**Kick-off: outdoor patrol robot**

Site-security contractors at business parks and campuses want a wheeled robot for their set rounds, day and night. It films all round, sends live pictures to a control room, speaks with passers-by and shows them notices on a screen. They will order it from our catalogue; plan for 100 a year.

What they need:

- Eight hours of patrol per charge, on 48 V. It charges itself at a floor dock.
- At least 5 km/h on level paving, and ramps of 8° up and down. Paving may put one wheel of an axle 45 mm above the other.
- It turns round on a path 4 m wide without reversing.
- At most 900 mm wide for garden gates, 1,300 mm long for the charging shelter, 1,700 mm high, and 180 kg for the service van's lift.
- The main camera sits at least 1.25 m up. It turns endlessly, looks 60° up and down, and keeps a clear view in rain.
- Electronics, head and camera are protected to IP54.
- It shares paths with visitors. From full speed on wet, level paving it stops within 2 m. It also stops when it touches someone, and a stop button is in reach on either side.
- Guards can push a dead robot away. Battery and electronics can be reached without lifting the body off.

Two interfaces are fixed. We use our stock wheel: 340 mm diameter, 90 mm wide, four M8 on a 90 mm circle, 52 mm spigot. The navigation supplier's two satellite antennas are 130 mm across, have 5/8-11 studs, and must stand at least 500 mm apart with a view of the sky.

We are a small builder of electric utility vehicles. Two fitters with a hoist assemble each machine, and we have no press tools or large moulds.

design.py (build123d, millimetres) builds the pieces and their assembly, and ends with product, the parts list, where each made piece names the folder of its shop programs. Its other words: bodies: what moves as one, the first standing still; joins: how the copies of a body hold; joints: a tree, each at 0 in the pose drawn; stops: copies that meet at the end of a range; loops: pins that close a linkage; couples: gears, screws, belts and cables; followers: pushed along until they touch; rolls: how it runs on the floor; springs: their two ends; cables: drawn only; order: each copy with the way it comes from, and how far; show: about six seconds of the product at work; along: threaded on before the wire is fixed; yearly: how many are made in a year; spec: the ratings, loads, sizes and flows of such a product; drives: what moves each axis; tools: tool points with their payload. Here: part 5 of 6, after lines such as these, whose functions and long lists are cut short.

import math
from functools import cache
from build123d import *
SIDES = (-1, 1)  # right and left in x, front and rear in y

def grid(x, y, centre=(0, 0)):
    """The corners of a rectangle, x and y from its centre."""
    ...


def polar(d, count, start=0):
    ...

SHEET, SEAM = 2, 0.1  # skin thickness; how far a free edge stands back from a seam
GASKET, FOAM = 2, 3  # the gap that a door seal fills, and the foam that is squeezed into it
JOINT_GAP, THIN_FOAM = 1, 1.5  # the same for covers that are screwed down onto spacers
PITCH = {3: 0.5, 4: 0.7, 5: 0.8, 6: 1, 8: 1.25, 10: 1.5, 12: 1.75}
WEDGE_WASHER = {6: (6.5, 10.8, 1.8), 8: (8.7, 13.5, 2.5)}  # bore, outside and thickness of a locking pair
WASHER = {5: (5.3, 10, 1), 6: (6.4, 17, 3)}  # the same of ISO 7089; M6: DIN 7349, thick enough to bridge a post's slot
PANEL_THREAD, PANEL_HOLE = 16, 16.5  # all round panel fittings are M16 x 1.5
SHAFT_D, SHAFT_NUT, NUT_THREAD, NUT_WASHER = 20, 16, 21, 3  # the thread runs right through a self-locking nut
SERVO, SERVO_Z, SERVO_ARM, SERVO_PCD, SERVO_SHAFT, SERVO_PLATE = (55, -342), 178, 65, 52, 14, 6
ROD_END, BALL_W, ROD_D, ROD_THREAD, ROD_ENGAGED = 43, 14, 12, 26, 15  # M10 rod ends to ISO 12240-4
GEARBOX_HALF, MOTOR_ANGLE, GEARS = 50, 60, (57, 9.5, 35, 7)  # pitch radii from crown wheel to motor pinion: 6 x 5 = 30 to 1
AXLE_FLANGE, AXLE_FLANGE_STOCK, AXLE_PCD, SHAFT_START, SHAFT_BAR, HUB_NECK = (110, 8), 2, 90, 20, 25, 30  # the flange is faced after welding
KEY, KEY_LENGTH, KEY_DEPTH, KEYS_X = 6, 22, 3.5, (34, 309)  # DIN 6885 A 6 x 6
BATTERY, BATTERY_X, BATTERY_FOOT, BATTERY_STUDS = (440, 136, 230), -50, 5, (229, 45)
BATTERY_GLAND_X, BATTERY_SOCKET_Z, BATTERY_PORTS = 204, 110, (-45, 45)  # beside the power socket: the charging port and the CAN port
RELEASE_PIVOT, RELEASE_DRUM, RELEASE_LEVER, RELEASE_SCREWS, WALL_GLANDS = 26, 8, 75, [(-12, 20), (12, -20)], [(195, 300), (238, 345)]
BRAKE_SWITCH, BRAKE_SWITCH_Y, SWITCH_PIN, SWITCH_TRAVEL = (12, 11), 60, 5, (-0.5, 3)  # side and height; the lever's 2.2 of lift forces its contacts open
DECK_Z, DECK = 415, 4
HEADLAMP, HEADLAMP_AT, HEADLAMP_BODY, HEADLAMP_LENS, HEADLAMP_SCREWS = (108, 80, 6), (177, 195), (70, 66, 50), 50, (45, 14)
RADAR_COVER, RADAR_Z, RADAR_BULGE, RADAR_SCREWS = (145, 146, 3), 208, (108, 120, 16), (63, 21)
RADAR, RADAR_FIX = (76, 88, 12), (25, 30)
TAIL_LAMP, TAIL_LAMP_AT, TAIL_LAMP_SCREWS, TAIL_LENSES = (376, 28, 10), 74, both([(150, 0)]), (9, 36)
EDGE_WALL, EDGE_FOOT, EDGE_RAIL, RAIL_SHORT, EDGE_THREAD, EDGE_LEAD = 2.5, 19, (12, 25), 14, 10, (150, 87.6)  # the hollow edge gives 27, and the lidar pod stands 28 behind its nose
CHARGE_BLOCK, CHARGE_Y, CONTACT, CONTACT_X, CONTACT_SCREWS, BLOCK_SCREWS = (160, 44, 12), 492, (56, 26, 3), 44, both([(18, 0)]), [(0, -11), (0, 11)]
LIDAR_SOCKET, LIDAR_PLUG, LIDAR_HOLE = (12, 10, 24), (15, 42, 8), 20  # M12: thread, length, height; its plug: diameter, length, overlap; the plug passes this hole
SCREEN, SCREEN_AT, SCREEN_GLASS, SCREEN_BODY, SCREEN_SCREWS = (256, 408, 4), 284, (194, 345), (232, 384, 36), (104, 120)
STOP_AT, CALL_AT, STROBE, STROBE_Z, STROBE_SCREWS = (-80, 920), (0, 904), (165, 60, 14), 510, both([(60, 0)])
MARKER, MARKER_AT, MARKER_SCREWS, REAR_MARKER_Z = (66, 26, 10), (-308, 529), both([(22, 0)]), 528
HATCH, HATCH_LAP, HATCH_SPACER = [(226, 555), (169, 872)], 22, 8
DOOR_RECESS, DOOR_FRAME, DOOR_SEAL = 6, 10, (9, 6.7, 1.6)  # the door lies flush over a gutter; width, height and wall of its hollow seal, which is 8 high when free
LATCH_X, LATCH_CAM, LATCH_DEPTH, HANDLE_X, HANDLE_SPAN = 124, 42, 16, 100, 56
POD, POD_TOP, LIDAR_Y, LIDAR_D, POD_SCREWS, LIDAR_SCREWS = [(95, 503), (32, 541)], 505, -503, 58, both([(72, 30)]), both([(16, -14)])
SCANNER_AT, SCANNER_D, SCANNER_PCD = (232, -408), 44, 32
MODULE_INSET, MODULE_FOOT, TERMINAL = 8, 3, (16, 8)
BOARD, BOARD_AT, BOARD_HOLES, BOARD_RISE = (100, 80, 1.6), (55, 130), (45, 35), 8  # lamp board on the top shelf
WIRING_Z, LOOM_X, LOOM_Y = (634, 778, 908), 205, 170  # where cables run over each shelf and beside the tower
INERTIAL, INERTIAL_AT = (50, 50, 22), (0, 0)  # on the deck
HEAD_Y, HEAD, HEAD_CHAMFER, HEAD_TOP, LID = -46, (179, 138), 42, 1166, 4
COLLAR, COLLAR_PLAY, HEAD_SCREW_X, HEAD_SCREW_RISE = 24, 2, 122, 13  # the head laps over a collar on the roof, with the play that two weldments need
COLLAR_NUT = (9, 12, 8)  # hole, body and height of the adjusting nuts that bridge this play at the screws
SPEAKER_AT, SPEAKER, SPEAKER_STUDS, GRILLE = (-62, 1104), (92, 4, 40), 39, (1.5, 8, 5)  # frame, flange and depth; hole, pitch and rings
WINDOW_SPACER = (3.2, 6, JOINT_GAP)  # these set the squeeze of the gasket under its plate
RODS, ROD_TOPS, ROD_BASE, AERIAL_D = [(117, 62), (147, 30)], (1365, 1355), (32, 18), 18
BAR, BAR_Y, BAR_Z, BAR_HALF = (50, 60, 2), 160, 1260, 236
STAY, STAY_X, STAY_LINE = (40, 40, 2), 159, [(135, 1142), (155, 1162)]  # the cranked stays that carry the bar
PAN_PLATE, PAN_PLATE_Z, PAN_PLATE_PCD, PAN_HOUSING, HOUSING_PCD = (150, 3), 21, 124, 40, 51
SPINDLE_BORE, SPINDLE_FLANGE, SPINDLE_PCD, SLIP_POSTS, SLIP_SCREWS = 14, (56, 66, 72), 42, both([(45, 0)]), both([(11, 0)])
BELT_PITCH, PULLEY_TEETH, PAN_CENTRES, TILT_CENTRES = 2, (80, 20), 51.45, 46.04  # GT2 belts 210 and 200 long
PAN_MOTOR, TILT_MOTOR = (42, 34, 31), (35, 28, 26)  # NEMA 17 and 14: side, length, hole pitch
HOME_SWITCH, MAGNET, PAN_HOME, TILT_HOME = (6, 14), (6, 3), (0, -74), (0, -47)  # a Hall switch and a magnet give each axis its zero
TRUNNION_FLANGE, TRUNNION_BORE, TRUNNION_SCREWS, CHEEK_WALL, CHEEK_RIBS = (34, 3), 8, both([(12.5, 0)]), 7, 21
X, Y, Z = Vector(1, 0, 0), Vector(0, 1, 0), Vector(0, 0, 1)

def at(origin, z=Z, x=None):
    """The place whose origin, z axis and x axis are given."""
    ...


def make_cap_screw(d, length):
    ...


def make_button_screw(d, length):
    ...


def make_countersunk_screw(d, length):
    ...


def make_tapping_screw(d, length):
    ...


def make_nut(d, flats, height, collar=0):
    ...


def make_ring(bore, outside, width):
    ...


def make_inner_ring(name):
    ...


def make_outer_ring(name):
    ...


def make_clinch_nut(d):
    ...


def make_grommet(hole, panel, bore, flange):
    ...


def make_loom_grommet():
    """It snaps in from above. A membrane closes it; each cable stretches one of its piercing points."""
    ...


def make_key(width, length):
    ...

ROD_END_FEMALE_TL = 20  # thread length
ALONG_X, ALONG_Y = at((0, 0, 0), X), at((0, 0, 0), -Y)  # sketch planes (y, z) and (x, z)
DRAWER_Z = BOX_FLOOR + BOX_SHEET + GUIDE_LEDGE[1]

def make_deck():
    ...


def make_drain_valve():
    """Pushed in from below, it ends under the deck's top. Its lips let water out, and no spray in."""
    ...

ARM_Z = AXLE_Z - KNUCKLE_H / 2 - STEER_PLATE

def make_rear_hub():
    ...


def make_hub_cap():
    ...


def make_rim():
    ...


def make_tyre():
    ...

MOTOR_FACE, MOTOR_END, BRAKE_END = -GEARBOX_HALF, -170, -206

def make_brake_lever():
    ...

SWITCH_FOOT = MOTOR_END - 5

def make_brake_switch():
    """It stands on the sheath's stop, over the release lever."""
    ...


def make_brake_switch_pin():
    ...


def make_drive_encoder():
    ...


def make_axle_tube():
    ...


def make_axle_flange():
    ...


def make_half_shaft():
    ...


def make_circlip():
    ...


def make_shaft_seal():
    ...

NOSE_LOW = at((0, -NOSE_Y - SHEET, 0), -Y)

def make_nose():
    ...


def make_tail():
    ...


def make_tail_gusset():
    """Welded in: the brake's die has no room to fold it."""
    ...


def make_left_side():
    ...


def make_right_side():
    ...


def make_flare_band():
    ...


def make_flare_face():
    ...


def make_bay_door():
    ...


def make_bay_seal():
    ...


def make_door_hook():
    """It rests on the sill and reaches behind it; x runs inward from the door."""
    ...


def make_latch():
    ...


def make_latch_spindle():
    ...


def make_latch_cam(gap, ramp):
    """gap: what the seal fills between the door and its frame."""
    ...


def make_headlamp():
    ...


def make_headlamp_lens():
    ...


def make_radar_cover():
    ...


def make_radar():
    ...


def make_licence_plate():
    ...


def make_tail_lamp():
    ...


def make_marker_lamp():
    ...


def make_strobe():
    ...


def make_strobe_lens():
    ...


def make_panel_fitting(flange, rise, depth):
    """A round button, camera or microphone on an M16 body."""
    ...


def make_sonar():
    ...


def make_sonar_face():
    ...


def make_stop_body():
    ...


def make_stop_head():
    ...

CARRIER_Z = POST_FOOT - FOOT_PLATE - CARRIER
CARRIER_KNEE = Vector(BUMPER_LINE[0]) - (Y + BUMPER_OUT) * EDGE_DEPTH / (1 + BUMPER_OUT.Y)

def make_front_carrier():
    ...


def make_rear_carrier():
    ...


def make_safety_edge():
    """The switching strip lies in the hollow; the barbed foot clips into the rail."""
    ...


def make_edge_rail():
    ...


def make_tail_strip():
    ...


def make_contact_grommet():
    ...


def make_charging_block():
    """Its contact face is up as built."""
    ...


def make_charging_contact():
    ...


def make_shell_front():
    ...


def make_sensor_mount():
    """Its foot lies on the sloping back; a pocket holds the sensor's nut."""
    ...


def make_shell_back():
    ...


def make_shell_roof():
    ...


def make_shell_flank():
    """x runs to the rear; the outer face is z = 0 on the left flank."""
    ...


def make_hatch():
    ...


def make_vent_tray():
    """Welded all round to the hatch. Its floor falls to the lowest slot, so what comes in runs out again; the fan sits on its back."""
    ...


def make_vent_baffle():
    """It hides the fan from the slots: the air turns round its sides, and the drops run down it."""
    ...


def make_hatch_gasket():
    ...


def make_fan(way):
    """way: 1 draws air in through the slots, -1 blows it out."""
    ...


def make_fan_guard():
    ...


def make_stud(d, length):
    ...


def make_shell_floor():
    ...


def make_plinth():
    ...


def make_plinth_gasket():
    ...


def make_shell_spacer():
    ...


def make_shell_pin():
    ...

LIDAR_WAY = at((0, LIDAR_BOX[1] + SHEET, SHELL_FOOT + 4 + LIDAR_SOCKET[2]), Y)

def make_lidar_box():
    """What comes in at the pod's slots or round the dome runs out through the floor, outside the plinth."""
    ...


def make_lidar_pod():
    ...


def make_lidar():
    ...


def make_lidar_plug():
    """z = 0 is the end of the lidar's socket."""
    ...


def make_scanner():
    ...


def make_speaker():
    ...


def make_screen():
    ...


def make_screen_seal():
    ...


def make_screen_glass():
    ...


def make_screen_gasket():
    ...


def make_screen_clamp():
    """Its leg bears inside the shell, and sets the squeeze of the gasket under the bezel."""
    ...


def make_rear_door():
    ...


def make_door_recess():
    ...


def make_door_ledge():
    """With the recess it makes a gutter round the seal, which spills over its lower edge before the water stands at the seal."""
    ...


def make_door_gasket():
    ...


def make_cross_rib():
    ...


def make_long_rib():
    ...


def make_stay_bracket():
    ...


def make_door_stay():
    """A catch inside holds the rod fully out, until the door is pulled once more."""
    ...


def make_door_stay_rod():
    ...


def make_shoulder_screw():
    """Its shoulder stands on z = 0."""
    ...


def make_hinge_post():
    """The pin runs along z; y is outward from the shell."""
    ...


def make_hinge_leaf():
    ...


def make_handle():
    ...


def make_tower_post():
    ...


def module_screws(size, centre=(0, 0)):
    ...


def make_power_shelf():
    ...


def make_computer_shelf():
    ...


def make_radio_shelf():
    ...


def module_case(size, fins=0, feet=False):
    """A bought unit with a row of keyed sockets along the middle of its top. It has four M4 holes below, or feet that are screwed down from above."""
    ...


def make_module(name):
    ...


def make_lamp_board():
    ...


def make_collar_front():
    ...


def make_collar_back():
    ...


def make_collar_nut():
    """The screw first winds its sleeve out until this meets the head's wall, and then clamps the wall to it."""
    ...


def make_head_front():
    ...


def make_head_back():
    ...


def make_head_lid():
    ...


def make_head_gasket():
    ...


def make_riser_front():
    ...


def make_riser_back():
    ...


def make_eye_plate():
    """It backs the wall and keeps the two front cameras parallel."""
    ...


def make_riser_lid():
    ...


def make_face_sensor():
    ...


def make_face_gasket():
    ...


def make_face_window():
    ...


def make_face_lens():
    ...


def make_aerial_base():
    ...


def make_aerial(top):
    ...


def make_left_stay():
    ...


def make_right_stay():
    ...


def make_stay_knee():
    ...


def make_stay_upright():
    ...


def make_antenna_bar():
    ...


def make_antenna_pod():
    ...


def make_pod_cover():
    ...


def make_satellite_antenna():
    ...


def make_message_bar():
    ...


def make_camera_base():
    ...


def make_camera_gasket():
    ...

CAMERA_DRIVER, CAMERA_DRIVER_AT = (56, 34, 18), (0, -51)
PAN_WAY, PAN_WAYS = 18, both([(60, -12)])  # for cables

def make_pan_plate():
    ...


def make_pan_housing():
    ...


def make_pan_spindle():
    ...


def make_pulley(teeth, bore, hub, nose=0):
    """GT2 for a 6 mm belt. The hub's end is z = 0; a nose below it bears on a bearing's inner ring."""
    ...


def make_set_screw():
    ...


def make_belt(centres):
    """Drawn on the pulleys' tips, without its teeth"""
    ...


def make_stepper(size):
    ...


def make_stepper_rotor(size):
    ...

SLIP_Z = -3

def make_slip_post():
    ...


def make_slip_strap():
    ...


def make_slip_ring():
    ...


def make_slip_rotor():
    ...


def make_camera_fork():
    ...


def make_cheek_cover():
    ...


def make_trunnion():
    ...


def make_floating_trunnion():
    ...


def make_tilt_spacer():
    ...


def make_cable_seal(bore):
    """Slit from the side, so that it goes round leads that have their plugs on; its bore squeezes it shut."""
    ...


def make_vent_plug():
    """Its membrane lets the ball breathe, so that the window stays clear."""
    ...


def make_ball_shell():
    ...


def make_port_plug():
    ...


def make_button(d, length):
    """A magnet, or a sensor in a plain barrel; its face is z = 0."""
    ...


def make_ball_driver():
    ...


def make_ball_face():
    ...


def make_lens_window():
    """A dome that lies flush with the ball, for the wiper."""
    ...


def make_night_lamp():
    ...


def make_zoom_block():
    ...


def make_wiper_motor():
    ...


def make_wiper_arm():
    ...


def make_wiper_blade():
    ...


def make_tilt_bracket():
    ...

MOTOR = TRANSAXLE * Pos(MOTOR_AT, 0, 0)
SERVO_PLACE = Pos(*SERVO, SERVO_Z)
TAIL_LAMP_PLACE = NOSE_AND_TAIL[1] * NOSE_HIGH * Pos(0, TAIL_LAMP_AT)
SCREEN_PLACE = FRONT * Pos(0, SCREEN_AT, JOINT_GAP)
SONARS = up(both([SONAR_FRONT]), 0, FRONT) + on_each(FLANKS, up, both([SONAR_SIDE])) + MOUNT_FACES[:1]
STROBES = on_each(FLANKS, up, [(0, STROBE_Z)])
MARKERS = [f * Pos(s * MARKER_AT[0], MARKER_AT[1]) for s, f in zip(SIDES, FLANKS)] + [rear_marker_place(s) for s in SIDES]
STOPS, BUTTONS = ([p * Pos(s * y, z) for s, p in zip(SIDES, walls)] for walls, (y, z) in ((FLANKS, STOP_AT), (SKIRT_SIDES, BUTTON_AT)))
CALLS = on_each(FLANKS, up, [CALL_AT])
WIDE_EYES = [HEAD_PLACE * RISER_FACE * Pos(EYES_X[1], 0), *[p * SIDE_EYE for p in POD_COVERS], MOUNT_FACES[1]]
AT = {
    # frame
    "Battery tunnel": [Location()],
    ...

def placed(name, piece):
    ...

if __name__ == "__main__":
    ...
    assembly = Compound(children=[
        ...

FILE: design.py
        *placed("Brake lever", make_brake_lever()),  # Brake lever
        *placed("Brake switch", make_brake_switch()),  # Brake switch
        *placed("Brake switch pin", make_brake_switch_pin()),  # Brake switch pin
        *placed("Drive encoder", make_drive_encoder()),  # Drive encoder
        *placed("Axle tube", make_axle_tube()),  # Axle tube
        *placed("Axle flange", make_axle_flange()),  # Axle flange
        *placed("Flange screw", make_cap_screw(8, 20)),  # Flange screw
        *placed("Half shaft", make_half_shaft()),  # Half shaft
        *placed("Shaft key", make_key(KEY, KEY_LENGTH)),  # Shaft key
        *placed("Axle bearing inner", make_inner_ring("6204")),  # Axle bearing inner
        *placed("Axle bearing outer", make_outer_ring("6204")),  # Axle bearing outer
        *placed("Circlip", make_circlip()),  # Circlip
        *placed("Shaft seal", make_shaft_seal()),  # Shaft seal
        *placed("Rear hub", make_rear_hub()),  # Rear hub
        *placed("Axle washer", make_ring(17, 30, NUT_WASHER)),  # Axle washer
        *placed("Rim", make_rim()),  # Rim
        *placed("Tyre", make_tyre()),  # Tyre
        *placed("Wheel washer", make_ring(*WEDGE_WASHER[8])),  # Wheel washer
        *placed("Wheel bolt", make_cap_screw(8, 25)),  # Wheel bolt
        *placed("Hub cap", make_hub_cap()),  # Hub cap
        *placed("Deck", make_deck()),  # Deck
        *placed("Deck screw", make_button_screw(6, 20)),  # Deck screw
        *placed("Grommet", make_loom_grommet()),  # Grommet
        *placed("Drain valve", make_drain_valve()),  # Drain valve
        *placed("Nose", make_nose()),  # Nose
        *placed("Tail", make_tail()),  # Tail
        *placed("Tail gusset", make_tail_gusset()),  # Tail gusset
        *placed("Right side", make_right_side()),  # Right side
        *placed("Left side", make_left_side()),  # Left side
        *placed("Flare band", make_flare_band()),  # Flare band
        *placed("Flare face", make_flare_face()),  # Flare face
        *placed("Cover nut", make_clinch_nut(4)),  # Cover nut
        *placed("Cover screw", make_countersunk_screw(4, 10)),  # Cover screw
        *placed("Foot nut", make_clinch_nut(5)),  # Foot nut
        *placed("Foot screw", make_button_screw(5, 25)),  # Foot screw
        *placed("Sill screw", make_button_screw(5, 10)),  # Sill screw
        *placed("Headlamp", make_headlamp()),  # Headlamp
        *placed("Headlamp lens", make_headlamp_lens()),  # Headlamp lens
        *placed("Nose nut", make_clinch_nut(4)),  # Nose nut
        *placed("Nose screw", make_button_screw(4, 12)),  # Nose screw
        *placed("Radar", make_radar()),  # Radar
        *placed("Radar screw", make_button_screw(4, 10)),  # Radar screw
        *placed("Radar cover", make_radar_cover()),  # Radar cover
        *placed("Licence plate", make_licence_plate()),  # Licence plate
        *placed("Plate nut", make_clinch_nut(6)),  # Plate nut
        *placed("Plate screw", make_button_screw(6, 10)),  # Plate screw
        *placed("Tail lamp", make_tail_lamp()),  # Tail lamp
        *placed("Tail lamp screw", make_button_screw(4, 8)),  # Tail lamp screw
        *placed("Bay seal", make_bay_seal()),  # Bay seal
        *placed("Bay door", make_bay_door()),  # Bay door
        *placed("Door hook", make_door_hook()),  # Door hook
        *placed("Latch", make_latch()),  # Latch
        *placed("Latch spindle", make_latch_spindle()),  # Latch spindle
        *placed("Latch nut", make_nut(16, 24, 8)),  # Latch nut
        *placed("Latch cam", make_latch_cam(GASKET, 1.6)),  # Latch cam
        *placed("Door cam", make_latch_cam(DOOR_RECESS, 2.2)),  # Door cam
        *placed("Cam screw", make_button_screw(4, 8)),  # Cam screw
        *placed("Stop body", make_stop_body()),  # Stop body
        *placed("Stop head", make_stop_head()),  # Stop head
        *placed("Reset button", make_panel_fitting(19, 3, 24)),  # Reset button
        *placed("Button nut", make_nut(16, 24, 8)),  # Button nut
        *placed("Front carrier", make_front_carrier()),  # Front carrier
        *placed("Rear carrier", make_rear_carrier()),  # Rear carrier
        *placed("Contact grommet", make_contact_grommet()),  # Contact grommet
        *placed("Safety edge", make_safety_edge()),  # Safety edge
        *placed("Edge rail", make_edge_rail()),  # Edge rail
        *placed("Tail strip", make_tail_strip()),  # Tail strip
        *placed("Edge screw", make_button_screw(4, 10)),  # Edge screw
        *placed("Bumper screw", make_button_screw(6, 20)),  # Bumper screw
        *placed("Charging block", make_charging_block()),  # Charging block
        *placed("Block screw", make_countersunk_screw(5, 20)),  # Block screw
        *placed("Charging contact", make_charging_contact()),  # Charging contact
        *placed("Contact screw", make_countersunk_screw(4, 12)),  # Contact screw
        *placed("Tower post", make_tower_post()),  # Tower post
        *placed("Tower screw", make_cap_screw(8, 20)),  # Tower screw
        *placed("Power shelf", make_power_shelf()),  # Power shelf
        *placed("Computer shelf", make_computer_shelf()),  # Computer shelf
        *placed("Radio shelf", make_radio_shelf()),  # Radio shelf
        *placed("Shelf nut", make_clinch_nut(6)),  # Shelf nut
        *placed("Shelf washer", make_ring(*WASHER[6])),  # Shelf washer
        *placed("Shelf screw", make_button_screw(6, 40)),  # Shelf screw
        *placed("Drive controller", make_module("Drive controller")),  # Drive controller
        *placed("Steering driver", make_module("Steering driver")),  # Steering driver
        *placed("Converter 24 V", make_module("Converter 24 V")),  # Converter 24 V
        *placed("Converter 12 V", make_module("Converter 12 V")),  # Converter 12 V
        *placed("Main fuse", make_module("Main fuse")),  # Main fuse
        *placed("Contactor", make_module("Contactor")),  # Contactor
        *placed("Branch fuses", make_module("Branch fuses")),  # Branch fuses
        *placed("Charge relay", make_module("Charge relay")),  # Charge relay
        *placed("Isolator", make_module("Isolator")),  # Isolator
        *placed("Computer", make_module("Computer")),  # Computer
        *placed("Ethernet switch", make_module("Ethernet switch")),  # Ethernet switch
        *placed("Safety relay", make_module("Safety relay")),  # Safety relay
        *placed("Chassis controller", make_module("Chassis controller")),  # Chassis controller
        *placed("Router", make_module("Router")),  # Router
        *placed("Satellite receiver", make_module("Satellite receiver")),  # Satellite receiver
        *placed("Video recorder", make_module("Video recorder")),  # Video recorder
        *placed("Amplifier", make_module("Amplifier")),  # Amplifier
        *placed("Unit screw", make_button_screw(4, 8)),  # Unit screw
        *placed("Unit nut", make_clinch_nut(4)),  # Unit nut
        *placed("Inertial unit", module_case(INERTIAL)),  # Inertial unit
        *placed("Inertial screw", make_button_screw(4, 12)),  # Inertial screw
        *placed("Board standoff", make_ring(3, 4.2, BOARD_RISE)),  # Board standoff
        *placed("Lamp board", make_lamp_board()),  # Lamp board
        *placed("Board screw", make_button_screw(3, 6)),  # Board screw
        *placed("Shell floor", make_shell_floor()),  # Shell floor
        *placed("Plinth", make_plinth()),  # Plinth
        *placed("Shell spacer", make_shell_spacer()),  # Shell spacer
        *placed("Shell screw", make_cap_screw(6, 16)),  # Shell screw
        *placed("Shell pin", make_shell_pin()),  # Shell pin
        *placed("Plinth gasket", make_plinth_gasket()),  # Plinth gasket
        *placed("Shell front", make_shell_front()),  # Shell front
        *placed("Shell back", make_shell_back()),  # Shell back
        *placed("Shell roof", make_shell_roof()),  # Shell roof
        *placed("Shell flank", make_shell_flank()),  # Shell flank
        *placed("Lidar box", make_lidar_box()),  # Lidar box
        *placed("Lidar grommet", make_grommet(LIDAR_HOLE, SHEET, 5, LIDAR_HOLE + 3)),  # Lidar grommet
        *placed("Collar front", make_collar_front()),  # Collar front
        *placed("Collar back", make_collar_back()),  # Collar back
        *placed("Collar nut", make_collar_nut()),  # Collar nut
        *placed("Hatch nut", make_clinch_nut(4)),  # Hatch nut
        *placed("Hatch gasket", make_hatch_gasket()),  # Hatch gasket
        *placed("Hatch spacer", make_ring(4.3, HATCH_SPACER, JOINT_GAP)),  # Hatch spacer
        *placed("Hatch", make_hatch()),  # Hatch
        *placed("Hatch screw", make_button_screw(4, 8)),  # Hatch screw
        *placed("Vent tray", make_vent_tray()),  # Vent tray
        *placed("Vent baffle", make_vent_baffle()),  # Vent baffle
        *placed("Fan stud", make_stud(4, 35)),  # Fan stud
        *placed("Fan", make_fan(1)),  # Fan
        *placed("Exhaust fan", make_fan(-1)),  # Exhaust fan
        *placed("Fan guard", make_fan_guard()),  # Fan guard
        *placed("Fan nut", make_nut(4, 7, 3.2, 1.8)),  # Fan nut
        *placed("Screen gasket", make_screen_gasket()),  # Screen gasket
        *placed("Screen", make_screen()),  # Screen
        *placed("Screen seal", make_screen_seal()),  # Screen seal
        *placed("Screen glass", make_screen_glass()),  # Screen glass
        *placed("Screen clamp", make_screen_clamp()),  # Screen clamp
        *placed("Screen screw", make_button_screw(4, 10)),  # Screen screw
        *placed("Sonar", make_sonar()),  # Sonar
        *placed("Sonar face", make_sonar_face()),  # Sonar face
        *placed("Call button", make_panel_fitting(19, 3, 24)),  # Call button
        *placed("Microphone", make_panel_fitting(20, 3, 20)),  # Microphone
        *placed("Shell fitting nut", make_nut(16, 24, 8)),  # Shell fitting nut
        *placed("Sensor mount", make_sensor_mount()),  # Sensor mount
        *placed("Mount nut", make_nut(16, 24, 8)),  # Mount nut
        *placed("Mount screw", make_tapping_screw(4.2, 13)),  # Mount screw
        *placed("Strobe", make_strobe()),  # Strobe
        *placed("Strobe lens", make_strobe_lens()),  # Strobe lens
        *placed("Marker lamp", make_marker_lamp()),  # Marker lamp
        *placed("Lamp screw", make_button_screw(4, 8)),  # Lamp screw
        *placed("Lidar pod", make_lidar_pod()),  # Lidar pod
        *placed("Pod screw", make_tapping_screw(4.2, 13)),  # Pod screw
        *placed("Lidar", make_lidar()),  # Lidar
        *placed("Lidar plug", make_lidar_plug()),  # Lidar plug
        *placed("Lidar screw", make_button_screw(3, 10)),  # Lidar screw
        *placed("Scanner", make_scanner()),  # Scanner
        *placed("Scanner screw", make_button_screw(3, 10)),  # Scanner screw
        *placed("Door gasket", make_door_gasket()),  # Door gasket
        *placed("Door recess", make_door_recess()),  # Door recess
        *placed("Door ledge", make_door_ledge()),  # Door ledge
        *placed("Rear door", make_rear_door()),  # Rear door
        *placed("Cross rib", make_cross_rib()),  # Cross rib
        *placed("Long rib", make_long_rib()),  # Long rib
        *placed("Stay bracket", make_stay_bracket()),  # Stay bracket
        *placed("Door stay", make_door_stay()),  # Door stay
        *placed("Door stay rod", make_door_stay_rod()),  # Door stay rod
        *placed("Stay screw", make_shoulder_screw()),  # Stay screw
        *placed("Stay nut", make_nut(5, 8, 4.7, 1.5)),  # Stay nut
        *placed("Hinge post", make_hinge_post()),  # Hinge post
        *placed("Hinge leaf", make_hinge_leaf()),  # Hinge leaf
        *placed("Handle", make_handle()),  # Handle
        *placed("Handle screw", make_button_screw(4, 10)),  # Handle screw
        *placed("Head gasket", make_head_gasket()),  # Head gasket
        *placed("Head front", make_head_front()),  # Head front
        *placed("Head back", make_head_back()),  # Head back
        *placed("Head screw", make_button_screw(4, 16)),  # Head screw
        *placed("Speaker", make_speaker()),  # Speaker
        *placed("Speaker stud", make_stud(4, 12)),  # Speaker stud
        *placed("Speaker nut", make_nut(4, 7, 3.2, 1.8)),  # Speaker nut
        *placed("Head lid", make_head_lid()),  # Head lid
        *placed("Riser front", make_riser_front()),  # Riser front
        *placed("Riser back", make_riser_back()),  # Riser back
        *placed("Riser lid", make_riser_lid()),  # Riser lid
        *placed("Right stay", make_right_stay()),  # Right stay
        *placed("Left stay", make_left_stay()),  # Left stay
        *placed("Stay knee", make_stay_knee()),  # Stay knee
        *placed("Stay upright", make_stay_upright()),  # Stay upright
        *placed("Antenna bar", make_antenna_bar()),  # Antenna bar
        *placed("Message bar", make_message_bar()),  # Message bar
        *placed("Antenna pod", make_antenna_pod()),  # Antenna pod
        *placed("Pad screw", make_button_screw(4, 10)),  # Pad screw
        *placed("Satellite antenna", make_satellite_antenna()),  # Satellite antenna
        *placed("Antenna nut", make_nut(15.88, 23.8, 9.5)),  # Antenna nut
        *placed("Pod cover", make_pod_cover()),  # Pod cover
        *placed("Pod cover screw", make_button_screw(3, 8)),  # Pod cover screw
        *placed("Wide camera", make_panel_fitting(23, 3, 20)),  # Wide camera
        *placed("Small camera", make_panel_fitting(18, 3, 20)),  # Small camera
        *placed("Eye nut", make_nut(16, 24, 8)),  # Eye nut
        *placed("Eye plate", make_eye_plate()),  # Eye plate
        *placed("Eye screw", make_button_screw(3, 6)),  # Eye screw
        *placed("Face sensor", make_face_sensor()),  # Face sensor
        *placed("Face window", make_face_window()),  # Face window
        *placed("Face lens", make_face_lens()),  # Face lens
        *placed("Face gasket", make_face_gasket()),  # Face gasket
        *placed("Sensor spacer", make_ring(*WINDOW_SPACER)),  # Sensor spacer
        *placed("Sensor nut", make_clinch_nut(3)),  # Sensor nut
        *placed("Sensor screw", make_button_screw(3, 8)),  # Sensor screw
        *placed("Aerial base", make_aerial_base()),  # Aerial base
        *placed("Cellular aerial", make_aerial(ROD_TOPS[0])),  # Cellular aerial
        *placed("Wireless aerial", make_aerial(ROD_TOPS[1])),  # Wireless aerial
        *placed("Aerial nut", make_nut(16, 24, 8)),  # Aerial nut
        *placed("Camera nut", make_clinch_nut(5)),  # Camera nut
        *placed("Camera gasket", make_camera_gasket()),  # Camera gasket
        *placed("Camera spacer", make_ring(*WASHER[5])),  # Camera spacer
        *placed("Camera screw", make_cap_screw(5, 12)),  # Camera screw
        *placed("Camera base", make_camera_base()),  # Camera base
        *placed("Pan plate", make_pan_plate()),  # Pan plate
        *placed("Pan grommet", make_grommet(PAN_WAY, PAN_PLATE[1], 12, 21)),  # Pan grommet
        *placed("Pan plate screw", make_button_screw(4, 10)),  # Pan plate screw
        *placed("Pan housing", make_pan_housing()),  # Pan housing
        *placed("Housing screw", make_cap_screw(3, 10)),  # Housing screw
        *placed("Pan bearing inner", make_inner_ring("6805")),  # Pan bearing inner
        *placed("Pan bearing outer", make_outer_ring("6805")),  # Pan bearing outer
        *placed("Pan spindle", make_pan_spindle()),  # Pan spindle
        *placed("Pan pulley", make_pulley(PULLEY_TEETH[0], 25, 38, 5)),  # Pan pulley
        *placed("Pan belt", make_belt(PAN_CENTRES)),  # Pan belt
        *placed("Pan motor", make_stepper(PAN_MOTOR)),  # Pan motor
        *placed("Pan rotor", make_stepper_rotor(PAN_MOTOR)),  # Pan rotor
        *placed("Motor pulley", make_pulley(PULLEY_TEETH[1], 5, 16)),  # Motor pulley
        *placed("Set screw", make_set_screw()),  # Set screw
        *placed("Stepper screw", make_cap_screw(3, 6)),  # Stepper screw
        *placed("Camera driver", module_case(CAMERA_DRIVER)),  # Camera driver
        *placed("Driver screw", make_button_screw(4, 10)),  # Driver screw
        *placed("Slip post", make_slip_post()),  # Slip post
        *placed("Slip strap", make_slip_strap()),  # Slip strap
        *placed("Slip ring", make_slip_ring()),  # Slip ring
        *placed("Slip rotor", make_slip_rotor()),  # Slip rotor
        *placed("Slip screw", make_button_screw(3, 6)),  # Slip screw
        *placed("Spindle seal", make_cable_seal(SPINDLE_BORE)),  # Spindle seal
        *placed("Camera fork", make_camera_fork()),  # Camera fork
        *placed("Home magnet", make_button(*MAGNET)),  # Home magnet
        *placed("Home switch", make_button(*HOME_SWITCH)),  # Home switch
        *placed("Tilt stop", make_cap_screw(4, 10)),  # Tilt stop
        *placed("Fork screw", make_cap_screw(4, 10)),  # Fork screw
        *placed("Cheek cover", make_cheek_cover()),  # Cheek cover
        *placed("Cheek screw", make_button_screw(3, 8)),  # Cheek screw
        *placed("Floating trunnion", make_floating_trunnion()),  # Floating trunnion
        *placed("Trunnion", make_trunnion()),  # Trunnion
        *placed("Trunnion seal", make_cable_seal(TRUNNION_BORE)),  # Trunnion seal
        *placed("Vent plug", make_vent_plug()),  # Vent plug
        *placed("Tilt spacer", make_tilt_spacer()),  # Tilt spacer
        *placed("Trunnion screw", make_button_screw(3, 8)),  # Trunnion screw
        *placed("Tilt bearing inner", make_inner_ring("6801")),  # Tilt bearing inner
        *placed("Tilt bearing outer", make_outer_ring("6801")),  # Tilt bearing outer
        *placed("Tilt pulley", make_pulley(PULLEY_TEETH[0], 12, 24)),  # Tilt pulley
        *placed("Tilt belt", make_belt(TILT_CENTRES)),  # Tilt belt
        *placed("Tilt motor", make_stepper(TILT_MOTOR)),  # Tilt motor
        *placed("Tilt rotor", make_stepper_rotor(TILT_MOTOR)),  # Tilt rotor
        *placed("Tilt bracket", make_tilt_bracket()),  # Tilt bracket
        *placed("Bracket screw", make_cap_screw(3, 10)),  # Bracket screw
        *placed("Port plug", make_port_plug()),  # Port plug
        *placed("Ball driver", make_ball_driver()),  # Ball driver
        *placed("Ball driver screw", make_cap_screw(3, 10)),  # Ball driver screw
        *placed("Light sensor", make_button(6, 8)),  # Light sensor
        *placed("Ball shell", make_ball_shell()),  # Ball shell
        *placed("Ball face", make_ball_face()),  # Ball face
        *placed("Face screw", make_cap_screw(3, 40)),  # Face screw
        *placed("Zoom block", make_zoom_block()),  # Zoom block
        *placed("Zoom screw", make_button_screw(3, 8)),  # Zoom screw
        *placed("Lens window", make_lens_window()),  # Lens window
        *placed("Night lamp", make_night_lamp()),  # Night lamp
        *placed("Wiper motor", make_wiper_motor()),  # Wiper motor
        *placed("Wiper arm", make_wiper_arm()),  # Wiper arm
        *placed("Wiper blade", make_wiper_blade()),  # Wiper blade
    ])


# ---------------------------------------------------------------- the bill of materials
STANDARD = {
    "BEARING 6004": ["Hub bearing inner", "Hub bearing outer"],
    "BEARING 6204": ["Axle bearing inner", "Axle bearing outer"],
    "BEARING 6801": ["Tilt bearing inner", "Tilt bearing outer"],
    "BEARING 6805": ["Pan bearing inner", "Pan bearing outer"],
    "CLINCH M3": ["Sensor nut"],
    "CLINCH M4": ["Cover nut", "Nose nut", "Hatch nut", "Release nut", "Unit nut"],
    "CLINCH M5": ["Sill nut", "Foot nut", "Camera nut", "Drawer nut"],
    "CLINCH M6": ["Plate nut", "Shelf nut"],
    "ISO4026 M3x5": ["Set screw"],
    "ISO4035 M10": ["Rod lock nut"],
    "ISO4035 M16x1.5": ["Gland nut", "Latch nut", "Button nut", "Shell fitting nut", "Mount nut", "Eye nut", "Aerial nut", "Inlet nut"],
    "ISO4762 M3x6": ["Stepper screw"],
    "ISO4762 M3x10": ["Housing screw", "Bracket screw", "Ball driver screw"],
    "ISO4762 M3x40": ["Face screw"],
    "ISO4762 M4x10": ["Fork screw", "Tilt stop"],
    "ISO4762 M5x8": ["Keeper screw"],
    "ISO4762 M5x12": ["Servo end screw", "Camera screw"],
    "ISO4762 M5x16": ["Servo screw"],
    "ISO4762 M6x16": ["Shell screw"],
    "ISO4762 M6x50": ["Arm screw"],
    "ISO4762 M8x20": ["Flange screw", "Tower screw"],
    "ISO4762 M8x25": ["Wheel bolt"],
    "ISO4762 M10x50": ["Link bolt"],
    "ISO4762 M10x55": ["Suspension bolt"],
    "ISO7089 M5": ["Camera spacer"],
    "ISO7089 M12": ["Kingpin washer"],
    "ISO7089 M16": ["Rocker washer", "Axle washer"],
    "ISO7380 M3x6": ["Board screw", "Slip screw", "Eye screw"],
    "ISO7380 M3x8": ["Sensor screw", "Zoom screw", "Pod cover screw", "Cheek screw", "Trunnion screw"],
    "ISO7380 M3x10": ["Lidar screw", "Scanner screw"],
    "ISO7380 M4x8": ["Tail lamp screw", "Cam screw", "Hatch screw", "Lamp screw", "Release screw", "Unit screw"],
    "ISO7380 M4x10": ["Radar screw", "Screen screw", "Handle screw", "Driver screw", "Edge screw", "Pad screw", "Pan plate screw"],
    "ISO7380 M4x12": ["Nose screw", "Inertial screw"],
    "ISO7380 M4x16": ["Head screw"],
    "ISO7380 M5x10": ["Sill screw", "Drawer screw"],
    "ISO7380 M5x12": ["Guide screw"],
    "ISO7380 M5x25": ["Foot screw"],
    "ISO7380 M6x10": ["Plate screw"],
    "ISO7380 M6x20": ["Deck screw", "Bumper screw"],
    "ISO7380 M6x40": ["Shelf screw"],
    "ISO10511 M4": ["Fan nut", "Speaker nut"],
    "ISO7040 M5": ["Stay nut"],
    "ISO7040 M6": ["Battery nut"],
    "ISO7040 M10": ["Suspension nut", "Link nut"],
    "ISO7040 M12": ["Kingpin nut"],
    "ISO10511 M16x1.5": ["Rocker nut", "Axle nut"],
    "ISO10642 M4x10": ["Cover screw"],
    "ISO10642 M4x12": ["Contact screw"],
    "ISO10642 M5x16": ["Thrust pad screw"],
    "ISO10642 M5x20": ["Block screw"],
    "STANDOFF M3x8": ["Board standoff"],
    "STUD M4x12": ["Speaker stud"],
    "STUD M4x35": ["Fan stud"],
    "STUD M6x18": ["Battery stud"],
    "TAPPING 4.2x13": ["Pod screw", "Mount screw"],
}


def standard(size):
    """Socket screws must bear the weather: they are stainless up to M5, and the larger ones have a zinc flake coat."""
    norm, nominal = size.split()
    finish = "stainless steel" if nominal.startswith(("M3", "M4", "M5")) else "zinc flake steel"
    return {"bought": size, **({"finish": finish} if norm in ("ISO4762", "ISO7380", "ISO10642") else {})}


def made(material, finish, *names):
    return {name: {"folder": name.lower().replace(" ", "_"), "material": material, "finish": finish} for name in names}


def bought(what, material, finish, grams, threads=(), **more):
    return {"bought": what, "material": material, "finish": finish, "grams": grams, **({"threads": list(threads)} if threads else {}), **more}


def thread(d, z0, z1, points=((0, 0),), male=False, pitch=None, place=Location()):
    pitch = pitch or {**PITCH, PANEL_THREAD: 1.5}[d]
    return [{"male": male, "d": d, "pitch": pitch, "from": tuple((place * Pos(*p, z0)).position), "to": tuple((place * Pos(*p, z1)).position)} for p in points]


def panel_thread(depth):
    return thread(PANEL_THREAD, 0, -depth, male=True)


def electronics(name, what, grams, finish="black paint"):
    return {name: bought(what, "aluminium", finish, grams)}


WHITE, BLACK = "white paint", "black paint"
TRANSAXLE_UNIT = "transaxle: brushless motor 48 V 800 W 3000 rpm, 30:1 differential gearbox, spring brake 4 N m 24 V with release lever and its switch (2 NC, forced open), encoder 1024 lines, IP65"
SERVO_UNIT = "steering servo 48 V 150 W 3000 rpm with 50:1 planetary gearbox and absolute encoder, IP65"
DAMPER_UNIT, WHEEL_UNIT = "coil-over damper 165 x 35 with bump stop, eyes 14", "wheel 3.00-8: cast aluminium rim, 4 x M8, tubeless tyre, 120 kg"
ROD_END_UNIT, THRUST_UNIT = "female rod end M10, right-hand, bore 10, 14 kN", "sealed thrust bearing, greased for life, bore 15, outside 28, height 9"
PAN_UNIT, TILT_UNIT = "closed-loop stepper motor NEMA 17, 42 x 34, 24 V 1.3 A, 0.26 N m, index encoder", "closed-loop stepper motor NEMA 14, 35 x 28, 24 V 0.8 A, 0.13 N m, index encoder"
SCREEN_UNIT, LATCH_UNIT, STOP_UNIT = "open-frame touch monitor 15.6 inch 1080p, 12 V 15 W, IP65 front", "keyed quarter-turn compression latch M16", "emergency stop button 16 mm, 30 mm head, twist release, 2 NC, IP65"
HEADLAMP_UNIT, STROBE_UNIT, SONAR_UNIT, FACE_UNIT = "flush LED work lamp 12 V 12 W, IP67", "red and blue LED warning lamp 12 V 4 W, IP67", "ultrasonic range sensor M16, 12 V 0.3 W, IP67", "infrared temperature camera with read-out, 12 V 2 W, IP65 front"
WIPER_UNIT, STAY_UNIT = "lens wiper with 10 mm planetary gear motor, encoder and end stops, 12 V 1 W, 0.02 N m", "telescopic door stay, self-latching when fully out, eyes 6"
PLUNGER_UNIT, RELEASE_UNIT = "short index plunger M10, pin 6, stroke 6, with rest position, stainless", "cable lever for a brake release, latching at both ends, with Bowden cable"
PIECES = {
    **{name: standard(size) for size, names in STANDARD.items() for name in names},
    **made("mild steel S235", BLACK, "Battery tunnel", "Sill pad", "Tunnel lid", "Bulkhead", "Pivot post", "Post sleeve", "End post", "Foot plate", "Rail", "Cross tube", "Damper lug", "Bump horn"),
    **made("structural steel S355", BLACK, "Front carrier", "Rear carrier"),
    **made("structural steel S355", "dark grey paint", "Front link", "Rear link", "Arm tube", "Rocker pin", "Front beam", "Rocker sleeve", "Fork plate", "Servo bracket", "Lock stop", "Axle tube", "Axle flange"),
    **made("structural steel S355", "zinc steel", "Drag arm", "Steering arm", "Servo hub", "Servo arm", "Pan plate"),
    **made("steel C45", "zinc steel", "Knuckle", "Tie rod", "Drag link", "Front hub", "Rear hub", "Half shaft"),
    **made("alloy steel 42CrMo4", "blackened steel", "Kingpin"),
    **made("stainless steel 303", "stainless steel", "Eye bush", "Bearing spacer", "Trunnion", "Floating trunnion", "Tilt spacer"),
    **made("spring steel", "red paint", "Coil spring"),
    **made("aluminium 5052-H32", WHITE, "Deck", "Nose", "Tail", "Tail gusset", "Right side", "Left side", "Flare band", "Flare face", "Bay door", "Licence plate", "Shell floor", "Plinth", "Shell front", "Shell back", "Shell roof", "Shell flank", "Hatch", "Rear door",
           "Vent tray", "Vent baffle", "Door recess", "Door ledge", "Lidar box", "Collar front", "Collar back", "Head front", "Head back", "Head lid", "Riser front", "Riser back", "Riser lid"),
    **made("aluminium 6063-T6", WHITE, "Door hook", "Shell spacer", "Cross rib", "Long rib", "Stay bracket", "Right stay", "Left stay", "Stay knee", "Stay upright", "Antenna bar"),
    **made("aluminium 5052-H32", "aluminium", "Battery drawer", "Eye plate", "Power shelf", "Computer shelf", "Radio shelf", "Screen clamp", "Slip strap", "Tilt bracket"),
    **made("aluminium 6063-T6", "aluminium", "Tower post"),
    **made("aluminium 6061-T6", "aluminium", "Pan housing", "Pan spindle"),
    **made("acetal (POM)", "black plastic", "Drawer guide", "Thrust pad", "Charging block"),
    **made("copper", "nickel", "Charging contact"),
    **made("foam", "black foam", "Bay seal", "Hatch gasket", "Screen gasket", "Plinth gasket", "Head gasket", "Face gasket", "Camera gasket"),  # closed-cell EPDM, adhesive on one side
    **made("PA12", WHITE, "Radar cover", "Lidar pod", "Sensor mount", "Aerial base", "Cheek cover"),
    **made("aluminium A356", WHITE, "Antenna pod", "Pod cover", "Camera base", "Camera fork", "Ball shell", "Ball face"),
    **made("FR4", "green plastic", "Lamp board"),
    "Rivet nut": bought("blind rivet nut M6, flat head, sheet 0.5-3, steel", "steel", "zinc steel", 4, thread(6, -14, -6)),
    "Battery gland": bought("cable gland M16 x 1.5, nylon, IP68", "PA6", "black plastic", 8, panel_thread(12)),
    "Grommet": bought("membrane grommet 46 for a 4 mm panel, eight piercing points, IP65", "rubber EPDM", "black rubber", 10),
    "Drain valve": bought("push-in duckbill drain valve for an 8 hole", "rubber EPDM", "black rubber", 0.6),
    "Pan grommet": bought("rubber grommet 18 x 12 for a 3 mm panel", "rubber EPDM", "black rubber", 2),
    "Contact grommet": bought("push-in rubber cable bush 10 x 4 x 10", "rubber EPDM", "black rubber", 1),
    "Battery": bought("lithium iron phosphate battery 48 V 50 Ah with protection board and thermistor, 100 A, CAN, fused charging port, IP67", "aluminium", "#24508c plastic", 21500),
    "Plunger nut": bought("square weld nut DIN 928 M10", "steel", "steel", 13, thread(10, 0, 8)),
    "Plunger": bought(PLUNGER_UNIT, "stainless steel", "stainless steel", 9, thread(10, 0, 9, male=True)),
    "Plunger pin": bought(PLUNGER_UNIT, "stainless steel", "black plastic", 12),
    "Charging inlet": bought("keyed two-pole charging socket M16 with cap, 60 V 15 A, IP67", "PA6", "black plastic", 18, panel_thread(20)),
    "Release base": bought(RELEASE_UNIT, "steel", "zinc steel", 55),
    "Release lever": bought(RELEASE_UNIT, "aluminium", "red paint", 25),
    "Pivot bush": bought("rubber-metal pivot bush 10 x 22 x 30", "rubber NR", "black rubber", 20),
    "Pivot sleeve": bought("rubber-metal pivot bush 10 x 22 x 30", "steel", "zinc steel", 18),
    "Damper body": bought(DAMPER_UNIT, "steel", BLACK, 210, thread(30, 18, 50, male=True, pitch=1.5)),
    "Damper rod": bought(DAMPER_UNIT, "steel", "chrome", 160),
    "Spring collar": bought("spring collar M30 x 1.5", "aluminium", "aluminium", 20, thread(30, -7, 4, pitch=1.5)),
    "Rocker bush": bought("flanged composite bush 25 x 28 x 21.5, flange 35", "bronze", "bronze", 22),
    "Wheel washer": bought("wedge-lock washer pair M8, 8.7 x 13.5 x 2.5", "steel", "blackened steel", 1.5),
    "Arm washer": bought("wedge-lock washer pair M6, 6.5 x 10.8 x 1.8", "steel", "zinc steel", 0.7),
    "Pad shim": bought("shim pack, bore 5.5, outside 30, made up to about 2.5", "stainless steel", "stainless steel", 14.5),
    "Kingpin shim": bought("shim pack, bore 15, outside 21, made up to about 1.5", "steel", "steel", 0.7),
    "Kingpin bush": bought("wrapped bush 15 x 17 x 12", "bronze", "bronze", 5),
    "Thrust cage": bought(THRUST_UNIT, "bearing steel", "steel", 15),
    "Thrust washer": bought(THRUST_UNIT, "bearing steel", "steel", 9),
    "Rod end": bought(ROD_END_UNIT, "zinc steel", "zinc steel", 55.1, thread(10, -ROD_END, ROD_END_FEMALE_TL - ROD_END)),
    "Rod end ball": bought(ROD_END_UNIT, "bearing steel", "chrome", 16.9),
    "Link spacer": bought("steel spacer sleeve 10.5 x 18 x 10", "steel", "zinc steel", 13),
    "Servo gearbox": bought(SERVO_UNIT, "steel", "aluminium", 750, thread(5, 0, 12, polar(SERVO_PCD, 4, 45))),
    "Servo output": bought(SERVO_UNIT, "steel", "steel", 400, thread(5, ARM_Z + 1 - SERVO_Z, ARM_Z + 16 - SERVO_Z)),
    "Servo motor": bought(SERVO_UNIT, "aluminium", BLACK, 750),
    "Servo rotor": bought(SERVO_UNIT, "steel", "steel", 300),
    "Servo washer": bought("large washer 5.5 x 18 x 1.5", "steel", "zinc steel", 3),
    "Gear case": bought(TRANSAXLE_UNIT, "aluminium", "aluminium", 3000, [t for s in SIDES for t in thread(8, s * (GEARBOX_HALF - 14), s * GEARBOX_HALF, polar(AXLE_PCD, 4, 45 - MOTOR_ANGLE))]),
    "Differential": bought(TRANSAXLE_UNIT, "steel", "steel", 2200),
    "Side gear": bought(TRANSAXLE_UNIT, "steel", "steel", 150),
    "Countershaft": bought(TRANSAXLE_UNIT, "steel", "steel", 520),
    "Drive motor": bought(TRANSAXLE_UNIT, "aluminium", BLACK, 750),
    "Drive stator": bought(TRANSAXLE_UNIT, "laminated steel", "copper", 1900),
    "Drive rotor": bought(TRANSAXLE_UNIT, "steel", "steel", 1000),
    "Brake": bought(TRANSAXLE_UNIT, "steel", "zinc steel", 900),
    "Brake lever": bought(TRANSAXLE_UNIT, "steel", "zinc steel", 9),
    "Brake switch": bought(TRANSAXLE_UNIT, "PBT", "yellow plastic", 6),
    "Brake switch pin": bought(TRANSAXLE_UNIT, "stainless steel", "stainless steel", 2),
    "Drive encoder": bought(TRANSAXLE_UNIT, "PA6", "black plastic", 70),
    "Shaft key": bought("parallel key DIN 6885 A 6 x 6 x 22", "steel", "steel", 6),
    "Circlip": bought("bore circlip DIN 472 47 x 1.75, groove 49.5 x 1.85", "spring steel", "blackened steel", 7, flexible=True),
    "Shaft seal": bought("rotary shaft seal 30 x 47 x 7, type A, nbr", "rubber NBR", "black rubber", 12),
    "Rim": bought(WHEEL_UNIT, "aluminium", "aluminium", 1400, inside=BLACK),
    "Tyre": bought(WHEEL_UNIT, "rubber NR", "black rubber", 2300),
    "Hub cap": bought("snap-in hub cap 42", "PP", "black plastic", 9),
    "Headlamp": bought(HEADLAMP_UNIT, "aluminium", BLACK, 330),
    "Headlamp lens": bought(HEADLAMP_UNIT, "PC", "chrome", 15),
    "Radar": bought("77 GHz radar module 12 V 3 W, CAN, IP67", "PBT", "black plastic", 130, thread(4, 0, 9, grid(*RADAR_FIX))),
    "Tail lamp": bought("LED tail lamp strip 12 V 3 W, IP67", "PC", "#c81e1e plastic", 110, thread(4, 0, 8, TAIL_LAMP_SCREWS)),
    "Marker lamp": bought("LED marker lamp 12 V 1 W, IP67", "PC", "chrome", 18, thread(4, 0, 8, MARKER_SCREWS)),
    "Strobe": bought(STROBE_UNIT, "PC", "#c8465a plastic", 90, thread(4, 0, 8, STROBE_SCREWS)),
    "Strobe lens": bought(STROBE_UNIT, "PC", "#4650a0 plastic", 40),
    "Latch": bought(LATCH_UNIT, "zinc", "chrome", 28, panel_thread(LATCH_DEPTH - 1)),
    "Latch spindle": bought(LATCH_UNIT, "zinc", "chrome", 12, thread(4, -LATCH_DEPTH - 3, 7 - LATCH_DEPTH)),
    "Latch cam": bought("cranked latch cam 42, square 6, grip 6", "steel", "zinc steel", 18),
    "Door cam": bought("cranked latch cam 42, square 6, grip 10", "steel", "zinc steel", 18),
    "Stop body": bought(STOP_UNIT, "PA6", "yellow plastic", 12, panel_thread(12)),
    "Stop head": bought(STOP_UNIT, "PA6", "red plastic", 6),

    "Reset button": bought("push button M16, 24 V 2 A, IP67", "stainless steel", "stainless steel", 15, panel_thread(22)),
    "Call button": bought("push button M16, 24 V 2 A, IP67", "stainless steel", "stainless steel", 15, panel_thread(22)),
    "Microphone": bought("weatherproof microphone M16, 12 V 0.2 W", "aluminium", BLACK, 12, panel_thread(18)),
    "Wide camera": bought("wide-angle camera M16, 12 V 1 W, IP67", "aluminium", "black plastic", 20, panel_thread(18)),
    "Small camera": bought("low-light camera M16, 12 V 1 W, IP67", "aluminium", "black plastic", 16, panel_thread(18)),
    "Sonar": bought(SONAR_UNIT, "PA6", "dark grey plastic", 16, panel_thread(20)),
    "Sonar face": bought(SONAR_UNIT, "aluminium", WHITE, 2),
    "Safety edge": bought("pressure-sensitive safety edge, hollow profile 26 x 32 with clip foot, switches after 4, 8k2, 800 long", "rubber EPDM", "#23262e rubber", 420),
    "Edge rail": bought("aluminium C-rail 25 x 12 for a safety edge, bent and drilled to order", "aluminium 6063-T6", BLACK, 215),
    "Shelf washer": bought("heavy washer DIN 7349 M6", "steel", "zinc steel", 4.6),
    "Shell pin": bought("locating pin 10, tapered nose, stud M6 x 12", "stainless steel", "stainless steel", 10, thread(6, 0, -12, male=True)),
    "Tail strip": bought("self-adhesive sponge rubber strip 12 x 6, 275 long", "rubber EPDM", "black rubber", 10),
    "Lidar grommet": bought("split cable grommet 20 x 5 for a 2 mm panel, IP65", "rubber EPDM", "black rubber", 2.5),
    "Collar nut": bought("press-in tolerance compensating nut M4 for a 9 hole, self-adjusting sleeve 0 to 4, floats 1 each way", "stainless steel", "stainless steel", 6, thread(4, -SHEET - COLLAR_PLAY, COLLAR_NUT[2])),
    "Door gasket": bought("self-adhesive hollow sponge D-profile 9 x 8, endless, 0.08 N/mm at a quarter's squeeze", "rubber EPDM", "black rubber", 25),
    "Door stay": bought(STAY_UNIT, "steel", "zinc steel", 40),
    "Door stay rod": bought(STAY_UNIT, "steel", "zinc steel", 35),
    "Stay screw": bought("shoulder screw 6 x 12, M5", "stainless steel", "stainless steel", 6, thread(5, 0, -9.5, male=True)),
    **electronics("Drive controller", "brushless motor controller 48 V 25 A, 60 A peak, CAN, brake output 24 V 1 A", 1100, "aluminium"),
    **electronics("Steering driver", "servo driver 48 V 5 A, 15 A peak, CAN", 450, "aluminium"),
    **electronics("Converter 24 V", "DC converter 48 V to 24 V 10 A with fused outputs", 420, "aluminium"),
    **electronics("Converter 12 V", "DC converter 48 V to 12 V 15 A with fused outputs", 400, "aluminium"),
    **electronics("Main fuse", "fuse holder 58 V with a 60 A time-lag fuse", 120),
    **electronics("Branch fuses", "fuse block 58 V, four separate ways: 10, 10, 15 and 15 A", 150),
    **electronics("Charge relay", "DC relay 48 V 30 A, normally open, coil 24 V, with a 10 A bypass diode", 110),
    **electronics("Contactor", "DC contactor 48 V 100 A with precharge resistor, coil 24 V", 430),
    **electronics("Isolator", "battery isolator switch 48 V 100 A", 260, "red plastic"),
    **electronics("Computer", "fanless computer 24 V 60 W, CAN, Ethernet, serial and digital lines", 2600),
    **electronics("Ethernet switch", "Ethernet switch, 8 ports with passive power feed, 12 V 5 W", 480, "grey paint"),
    **electronics("Safety relay", "programmable two-channel safety relay 24 V with contact, edge, watchdog and encoder inputs, speed monitor and manual reset", 280, "yellow plastic"),
    **electronics("Chassis controller", "vehicle controller 24 V 3 W, CAN 2.0B, 8 sonar inputs, 12 V sensor supply, relay and watchdog outputs", 320, "aluminium"),
    **electronics("Router", "cellular and Wi-Fi router 12 V 6 W", 380),
    **electronics("Satellite receiver", "two-antenna RTK receiver 12 V 3 W", 260, "grey paint"),
    **electronics("Video recorder", "video recorder, 8 channels, 12 V 8 W", 700),
    **electronics("Amplifier", "intercom amplifier 12 V 15 W", 170),
    "Inertial unit": bought("inertial unit 12 V 1 W, CAN, IP67", "aluminium", "orange paint", 90, thread(4, 0, 9, module_screws(INERTIAL))),
    "Hatch spacer": bought("spacer washer 4.3 x 8 x 1", "stainless steel", "stainless steel", 0.3),
    "Fan guard": bought("pressed finger guard for a 120 fan", "steel", "zinc steel", 30),
    "Fan": bought("intake filter fan 120 x 120 x 25, 24 V 3 W, with washable mat and face seal", "PBT", "black plastic", 170),
    "Exhaust fan": bought("exhaust filter fan 120 x 120 x 25, 24 V 3 W, reverse flow, with washable mat and face seal", "PBT", "black plastic", 170),
    "Screen": bought(SCREEN_UNIT, "aluminium", "#1c1e28 paint", 2600, thread(4, -SCREEN_BODY[2], 9 - SCREEN_BODY[2], grid(*SCREEN_SCREWS))),
    "Screen seal": bought(SCREEN_UNIT, "silicone", "black rubber", 10),
    "Screen glass": bought(SCREEN_UNIT, "glass", "#46598c plastic", 420),
    "Lidar": bought("dome lidar, 360 x 59 degrees, 12 V 7 W, IP67", "aluminium", "#2c3c50 plastic", 265,
                    thread(3, 0, 8, LIDAR_SCREWS) + thread(LIDAR_SOCKET[0], 0, LIDAR_SOCKET[1], male=True, pitch=1, place=at((0, LIDAR_D / 2, LIDAR_SOCKET[2]), Y))),
    "Lidar plug": bought("moulded straight cable plug M12, female, 12 ways, IP67", "TPU", "black plastic", 14, thread(LIDAR_SOCKET[0], -LIDAR_PLUG[2], 0, pitch=1)),
    "Scanner": bought("planar navigation lidar 360 degrees, 12 m, 15 Hz, serial, 5 V 1.5 W, IP65", "PC", "black plastic", 70, thread(3, -8, 0, polar(SCANNER_PCD, 3))),
    "Speaker": bought("weatherproof loudspeaker 92 with face seal, 8 ohm 15 W, IP65 front", "steel", BLACK, 320),
    "Hinge post": bought("weld-on hinge 30, aluminium", "aluminium 6063-T6", "aluminium", 9),
    "Hinge leaf": bought("weld-on hinge 30, aluminium", "aluminium 6063-T6", "aluminium", 7),
    "Handle": bought("bow handle 56, M4", "aluminium", "aluminium", 12, thread(4, 0, 9, [(0, s * HANDLE_SPAN / 2) for s in SIDES])),
    "Message bar": bought("LED message bar 12 V 5 W, IP65", "PC", "#d21e2d plastic", 240),
    "Satellite antenna": bought("survey GNSS antenna, 5/8-11 stud, 5 V", "ASA", "white plastic", 380, thread(15.88, 0, -18, male=True, pitch=2.309)),
    "Antenna nut": bought("jam nut 5/8-11 UNC", "stainless steel", "stainless steel", 20, thread(15.88, 0, 9.5, pitch=2.309)),
    "Face sensor": bought(FACE_UNIT, "ABS", "white plastic", 160),
    "Sensor spacer": bought("spacer washer 3.2 x 6 x 1", "stainless steel", "stainless steel", 0.2),
    "Face window": bought(FACE_UNIT, "glass", "#1c2238 plastic", 12),
    "Face lens": bought(FACE_UNIT, "glass", "black plastic", 1),
    "Cellular aerial": bought("cellular rod aerial, M16 bulkhead", "PC", "#7c88a4 plastic", 75, thread(PANEL_THREAD, -ROD_BASE[1], -ROD_BASE[1] - LID - 12, male=True)),
    "Wireless aerial": bought("Wi-Fi rod aerial, M16 bulkhead", "PC", "#7c88a4 plastic", 70, thread(PANEL_THREAD, -ROD_BASE[1], -ROD_BASE[1] - LID - 12, male=True)),
    "Pan pulley": bought("timing pulley GT2, 80 teeth, 6 mm belt, bore 25", "aluminium", "aluminium", 50, thread(3, 12.5, 19, [(0, 3.5)], place=ALONG_X)),
    "Tilt pulley": bought("timing pulley GT2, 80 teeth, 6 mm belt, bore 12", "aluminium", "aluminium", 52, thread(3, 6, 12, [(0, 3.5)], place=ALONG_X)),
    "Motor pulley": bought("timing pulley GT2, 20 teeth, 6 mm belt, bore 5", "aluminium", "aluminium", 6, thread(3, 2.5, 8, [(0, 3.5)], place=ALONG_X)),
    "Pan belt": bought("timing belt GT2, 6 wide, endless, 210 long", "rubber", "black rubber", 1.6, flexible=True),
    "Tilt belt": bought("timing belt GT2, 6 wide, endless, 200 long", "rubber", "black rubber", 1.5, flexible=True),
    "Pan motor": bought(PAN_UNIT, "laminated steel", BLACK, 170, thread(3, 0, -4.5, grid(PAN_MOTOR[2] / 2, PAN_MOTOR[2] / 2))),
    "Pan rotor": bought(PAN_UNIT, "steel", "steel", 60),
    "Tilt motor": bought(TILT_UNIT, "laminated steel", BLACK, 95, thread(3, 0, -4.5, grid(TILT_MOTOR[2] / 2, TILT_MOTOR[2] / 2))),
    "Tilt rotor": bought(TILT_UNIT, "steel", "steel", 35),
    "Camera driver": bought("closed-loop stepper driver 24 V 2 A, home input, RS-485 in and out", "aluminium", BLACK, 60, thread(4, 0, 9, module_screws(CAMERA_DRIVER))),
    "Ball driver": bought("pan-tilt head driver 24 V, RS-485: closed-loop stepper 1 A, home and light inputs, wiper bridge, two LED outputs, 12 V 1 A", "aluminium", BLACK, 40),
    "Home switch": bought("Hall switch, smooth barrel 6, 5 V, IP67", "stainless steel", "stainless steel", 2),
    "Home magnet": bought("disc magnet 6 x 3, nickel plated", "neodymium", "nickel", 0.6),
    "Light sensor": bought("ambient light sensor, smooth barrel 6, 5 V, IP67", "PC", "black plastic", 0.5),
    "Port plug": bought("silicone blanking plug 7", "silicone", "white plastic", 0.3),
    "Spindle seal": bought("slit sealing insert 14 for two cables of 3", "silicone", "black rubber", 1.4),
    "Trunnion seal": bought("slit sealing insert 8 for two cables of 3", "silicone", "black rubber", 0.4),
    "Vent plug": bought("push-in vent plug 8 with PTFE membrane, IP67", "silicone", "black rubber", 0.5),
    "Slip post": bought("hexagon standoff M3 x 24, tapped through", "brass", "brass", 4, thread(3, 0, PAN_PLATE_Z - SLIP_Z)),
    "Slip ring": bought("capsule slip ring 12.5, 12 ways 2 A, Ethernet", "PBT", "black plastic", 14, thread(3, 0, 4, SLIP_SCREWS)),
    "Slip rotor": bought("capsule slip ring 12.5, 12 ways 2 A, Ethernet", "PBT", "black plastic", 4),
    "Zoom block": bought("network zoom camera block 1080p, 30 x, 12 V 5 W", "aluminium", BLACK, 260),
    "Lens window": bought("coated glass dome window 48, radius 88, 3 thick", "glass", "#14141c plastic", 14),
    "Night lamp": bought("infrared LED lamp with lens, 12 V 3 W", "PC", "#a0aabe plastic", 25),
    "Wiper motor": bought(WIPER_UNIT, "steel", "steel", 12),
    "Wiper arm": bought(WIPER_UNIT, "stainless steel", BLACK, 7),
    "Wiper blade": bought(WIPER_UNIT, "silicone", "black rubber", 0.2),
}


# ---------------------------------------------------------------- cables; each carries all the leads of what it feeds
def lead(place, depth, run=22):
    """From the socket at the back of a fitting, straight inward."""
    return [(place * Pos(0, 0, -z)).position for z in (depth, depth + run)]


def on(body, place, *points):
    return [(body, (place * Pos(*p)).position) for p in points]


def over_wheel(s, e):
    return [(s * 160, e * 440, 385)]


def down_the_tower(x, y, z):
    """From the head down through the roof."""
    return [(x, y, z), (x, y, WIRING_Z[2])]


def down_the_stay(s, lane):
    """From the bar through a stay and the head; lane keeps cables side by side."""
    x = s * (STAY_X + lane)
    return [(x, STAY_LINE[1][0], BAR_Z - 4), (x, *STAY_LINE[1]), (x, *STAY_LINE[0]), (x, 45, STAY_LINE[0][1]), *down_the_tower(s * (100 + lane), 5, 1125)]


RIGHT_LEFT = list(enumerate(SIDES, 1))
SOCKET_X, SOCKET_Z = BATTERY_X + BATTERY[0] / 2 + 3, DRAWER_Z + SHEET + BATTERY_SOCKET_Z
LEADS = {  # from each electric part toward the tower
    "Battery": [(SOCKET_X, 0, SOCKET_Z), *[(BATTERY_GLAND_X, 0, z) for z in (SOCKET_Z, WIRING_Z[0])]],
    "Battery data": [(SOCKET_X, BATTERY_PORTS[1], SOCKET_Z), (WALL_GLANDS[0][0], BATTERY_PORTS[1], SOCKET_Z), *[(WALL_GLANDS[0][0], y, WALL_GLANDS[0][1]) for y in (BATTERY_PORTS[1], 150)]],
    "Drive motor": [*on("rear arm", MOTOR, (56, 0, MOTOR_END + 24), (96, 0, MOTOR_END + 24)), (-222, 300, 358)],
    "Brake": [*on("rear arm", MOTOR, (43.5, 0, MOTOR_END - 18), (68, 0, MOTOR_END - 18)), (-235, 300, 335)],
    "Brake switch": [*on("rear arm", MOTOR, *[(x, BRAKE_SWITCH_Y, SWITCH_FOOT - 5) for x in (BRAKE_SWITCH[0] / 2, 40)]), (-205, 270, 350)],
    "Drive encoder": [*on("rear arm", MOTOR, (36, 0, BRAKE_END - 12), (60, 0, BRAKE_END - 12)), (-245, 290, 345)],
    "Servo power": [*on("front beam", SERVO_PLACE, (42, 0, 118), (95, 0, 118)), (205, -310, 352)],
    "Servo encoder": [*on("front beam", SERVO_PLACE, (42, 0, 138), (90, 0, 138)), (195, -310, 368)],
    "Radar": [*lead(NOSE_LOW * Pos(0, RADAR_Z), 12, 30), (0, -481, 350), (150, -481, 350), *over_wheel(1, -1)],
    "Tail lamp": [*lead(TAIL_LAMP_PLACE, 10), (-150, 476, 358), *over_wheel(-1, 1)],
    **{f"Headlamp {n}": [*lead(AT["Headlamp"][n - 1], HEADLAMP_BODY[2]), (s * 165, -451, 385)] for n, s in RIGHT_LEFT},
    **{f"Safety edge {n}": [(e * EDGE_LEAD[0], e * y, z) for y, z in ((CARRIER_KNEE.Y + 7, EDGE_LEAD[1]), (446, EDGE_LEAD[1]), (446, 385))] for n, e in RIGHT_LEFT},
    **{f"Contact {n}": [(s * CONTACT_X, CHARGE_Y, CARRIER_Z - CHARGE_BLOCK[2] + 2), (s * CONTACT_X, CHARGE_Y, 325 + 6 * s), (165, 470, 340 + 6 * s), *over_wheel(1, 1)] for n, s in RIGHT_LEFT},
    **{f"Stop button {n}": lead(STOPS[n - 1], 28, 30) for n, _ in RIGHT_LEFT},
    **{f"Reset button {n}": lead(BUTTONS[n - 1], 24, 30) for n, _ in RIGHT_LEFT},
    "Inertial unit": [(*INERTIAL_AT, DECK_Z + INERTIAL[2] + TERMINAL[1]), (*INERTIAL_AT, 464), (0, 215, 464), (0, 215, WIRING_Z[1])],
    "Screen power": lead(SCREEN_PLACE * Pos(-40, -60), SCREEN_BODY[2], 30),
    "Screen picture": lead(SCREEN_PLACE * Pos(40, 0), SCREEN_BODY[2], 30),
    "Lidar": [(AT["Lidar plug"][0] * Pos(0, 0, LIDAR_PLUG[1] - LIDAR_PLUG[2])).position, (LIDAR_WAY * Pos(0, 0, 30)).position],
    "Speaker": lead(AT["Speaker"][0] * Rot(180, 0, 0), SPEAKER[2])[:1] + down_the_tower(SPEAKER_AT[0], -115, SPEAKER_AT[1]),
    "Microphone": lead(AT["Microphone"][0], 20),
    "Rear camera": lead(WIDE_EYES[3], 20, 16) + [(100, 125, WIRING_Z[2] + 60), (100, 60, WIRING_Z[2])],
    **{f"Scanner {n}": lead(place * Rot(180, 0, 0), 10, 35) for n, place in enumerate(AT["Scanner"], 1)},
    **{f"Sonar {n}": lead(place, 22) for n, place in enumerate(SONARS, 1)},
    **{f"Marker {n}": lead(place, 10) for n, place in enumerate(MARKERS, 1)},
    **{f"Strobe {n}": lead(STROBES[n - 1], 10) for n, _ in RIGHT_LEFT},
    **{f"Call button {n}": lead(CALLS[n - 1], 24) for n, _ in RIGHT_LEFT},
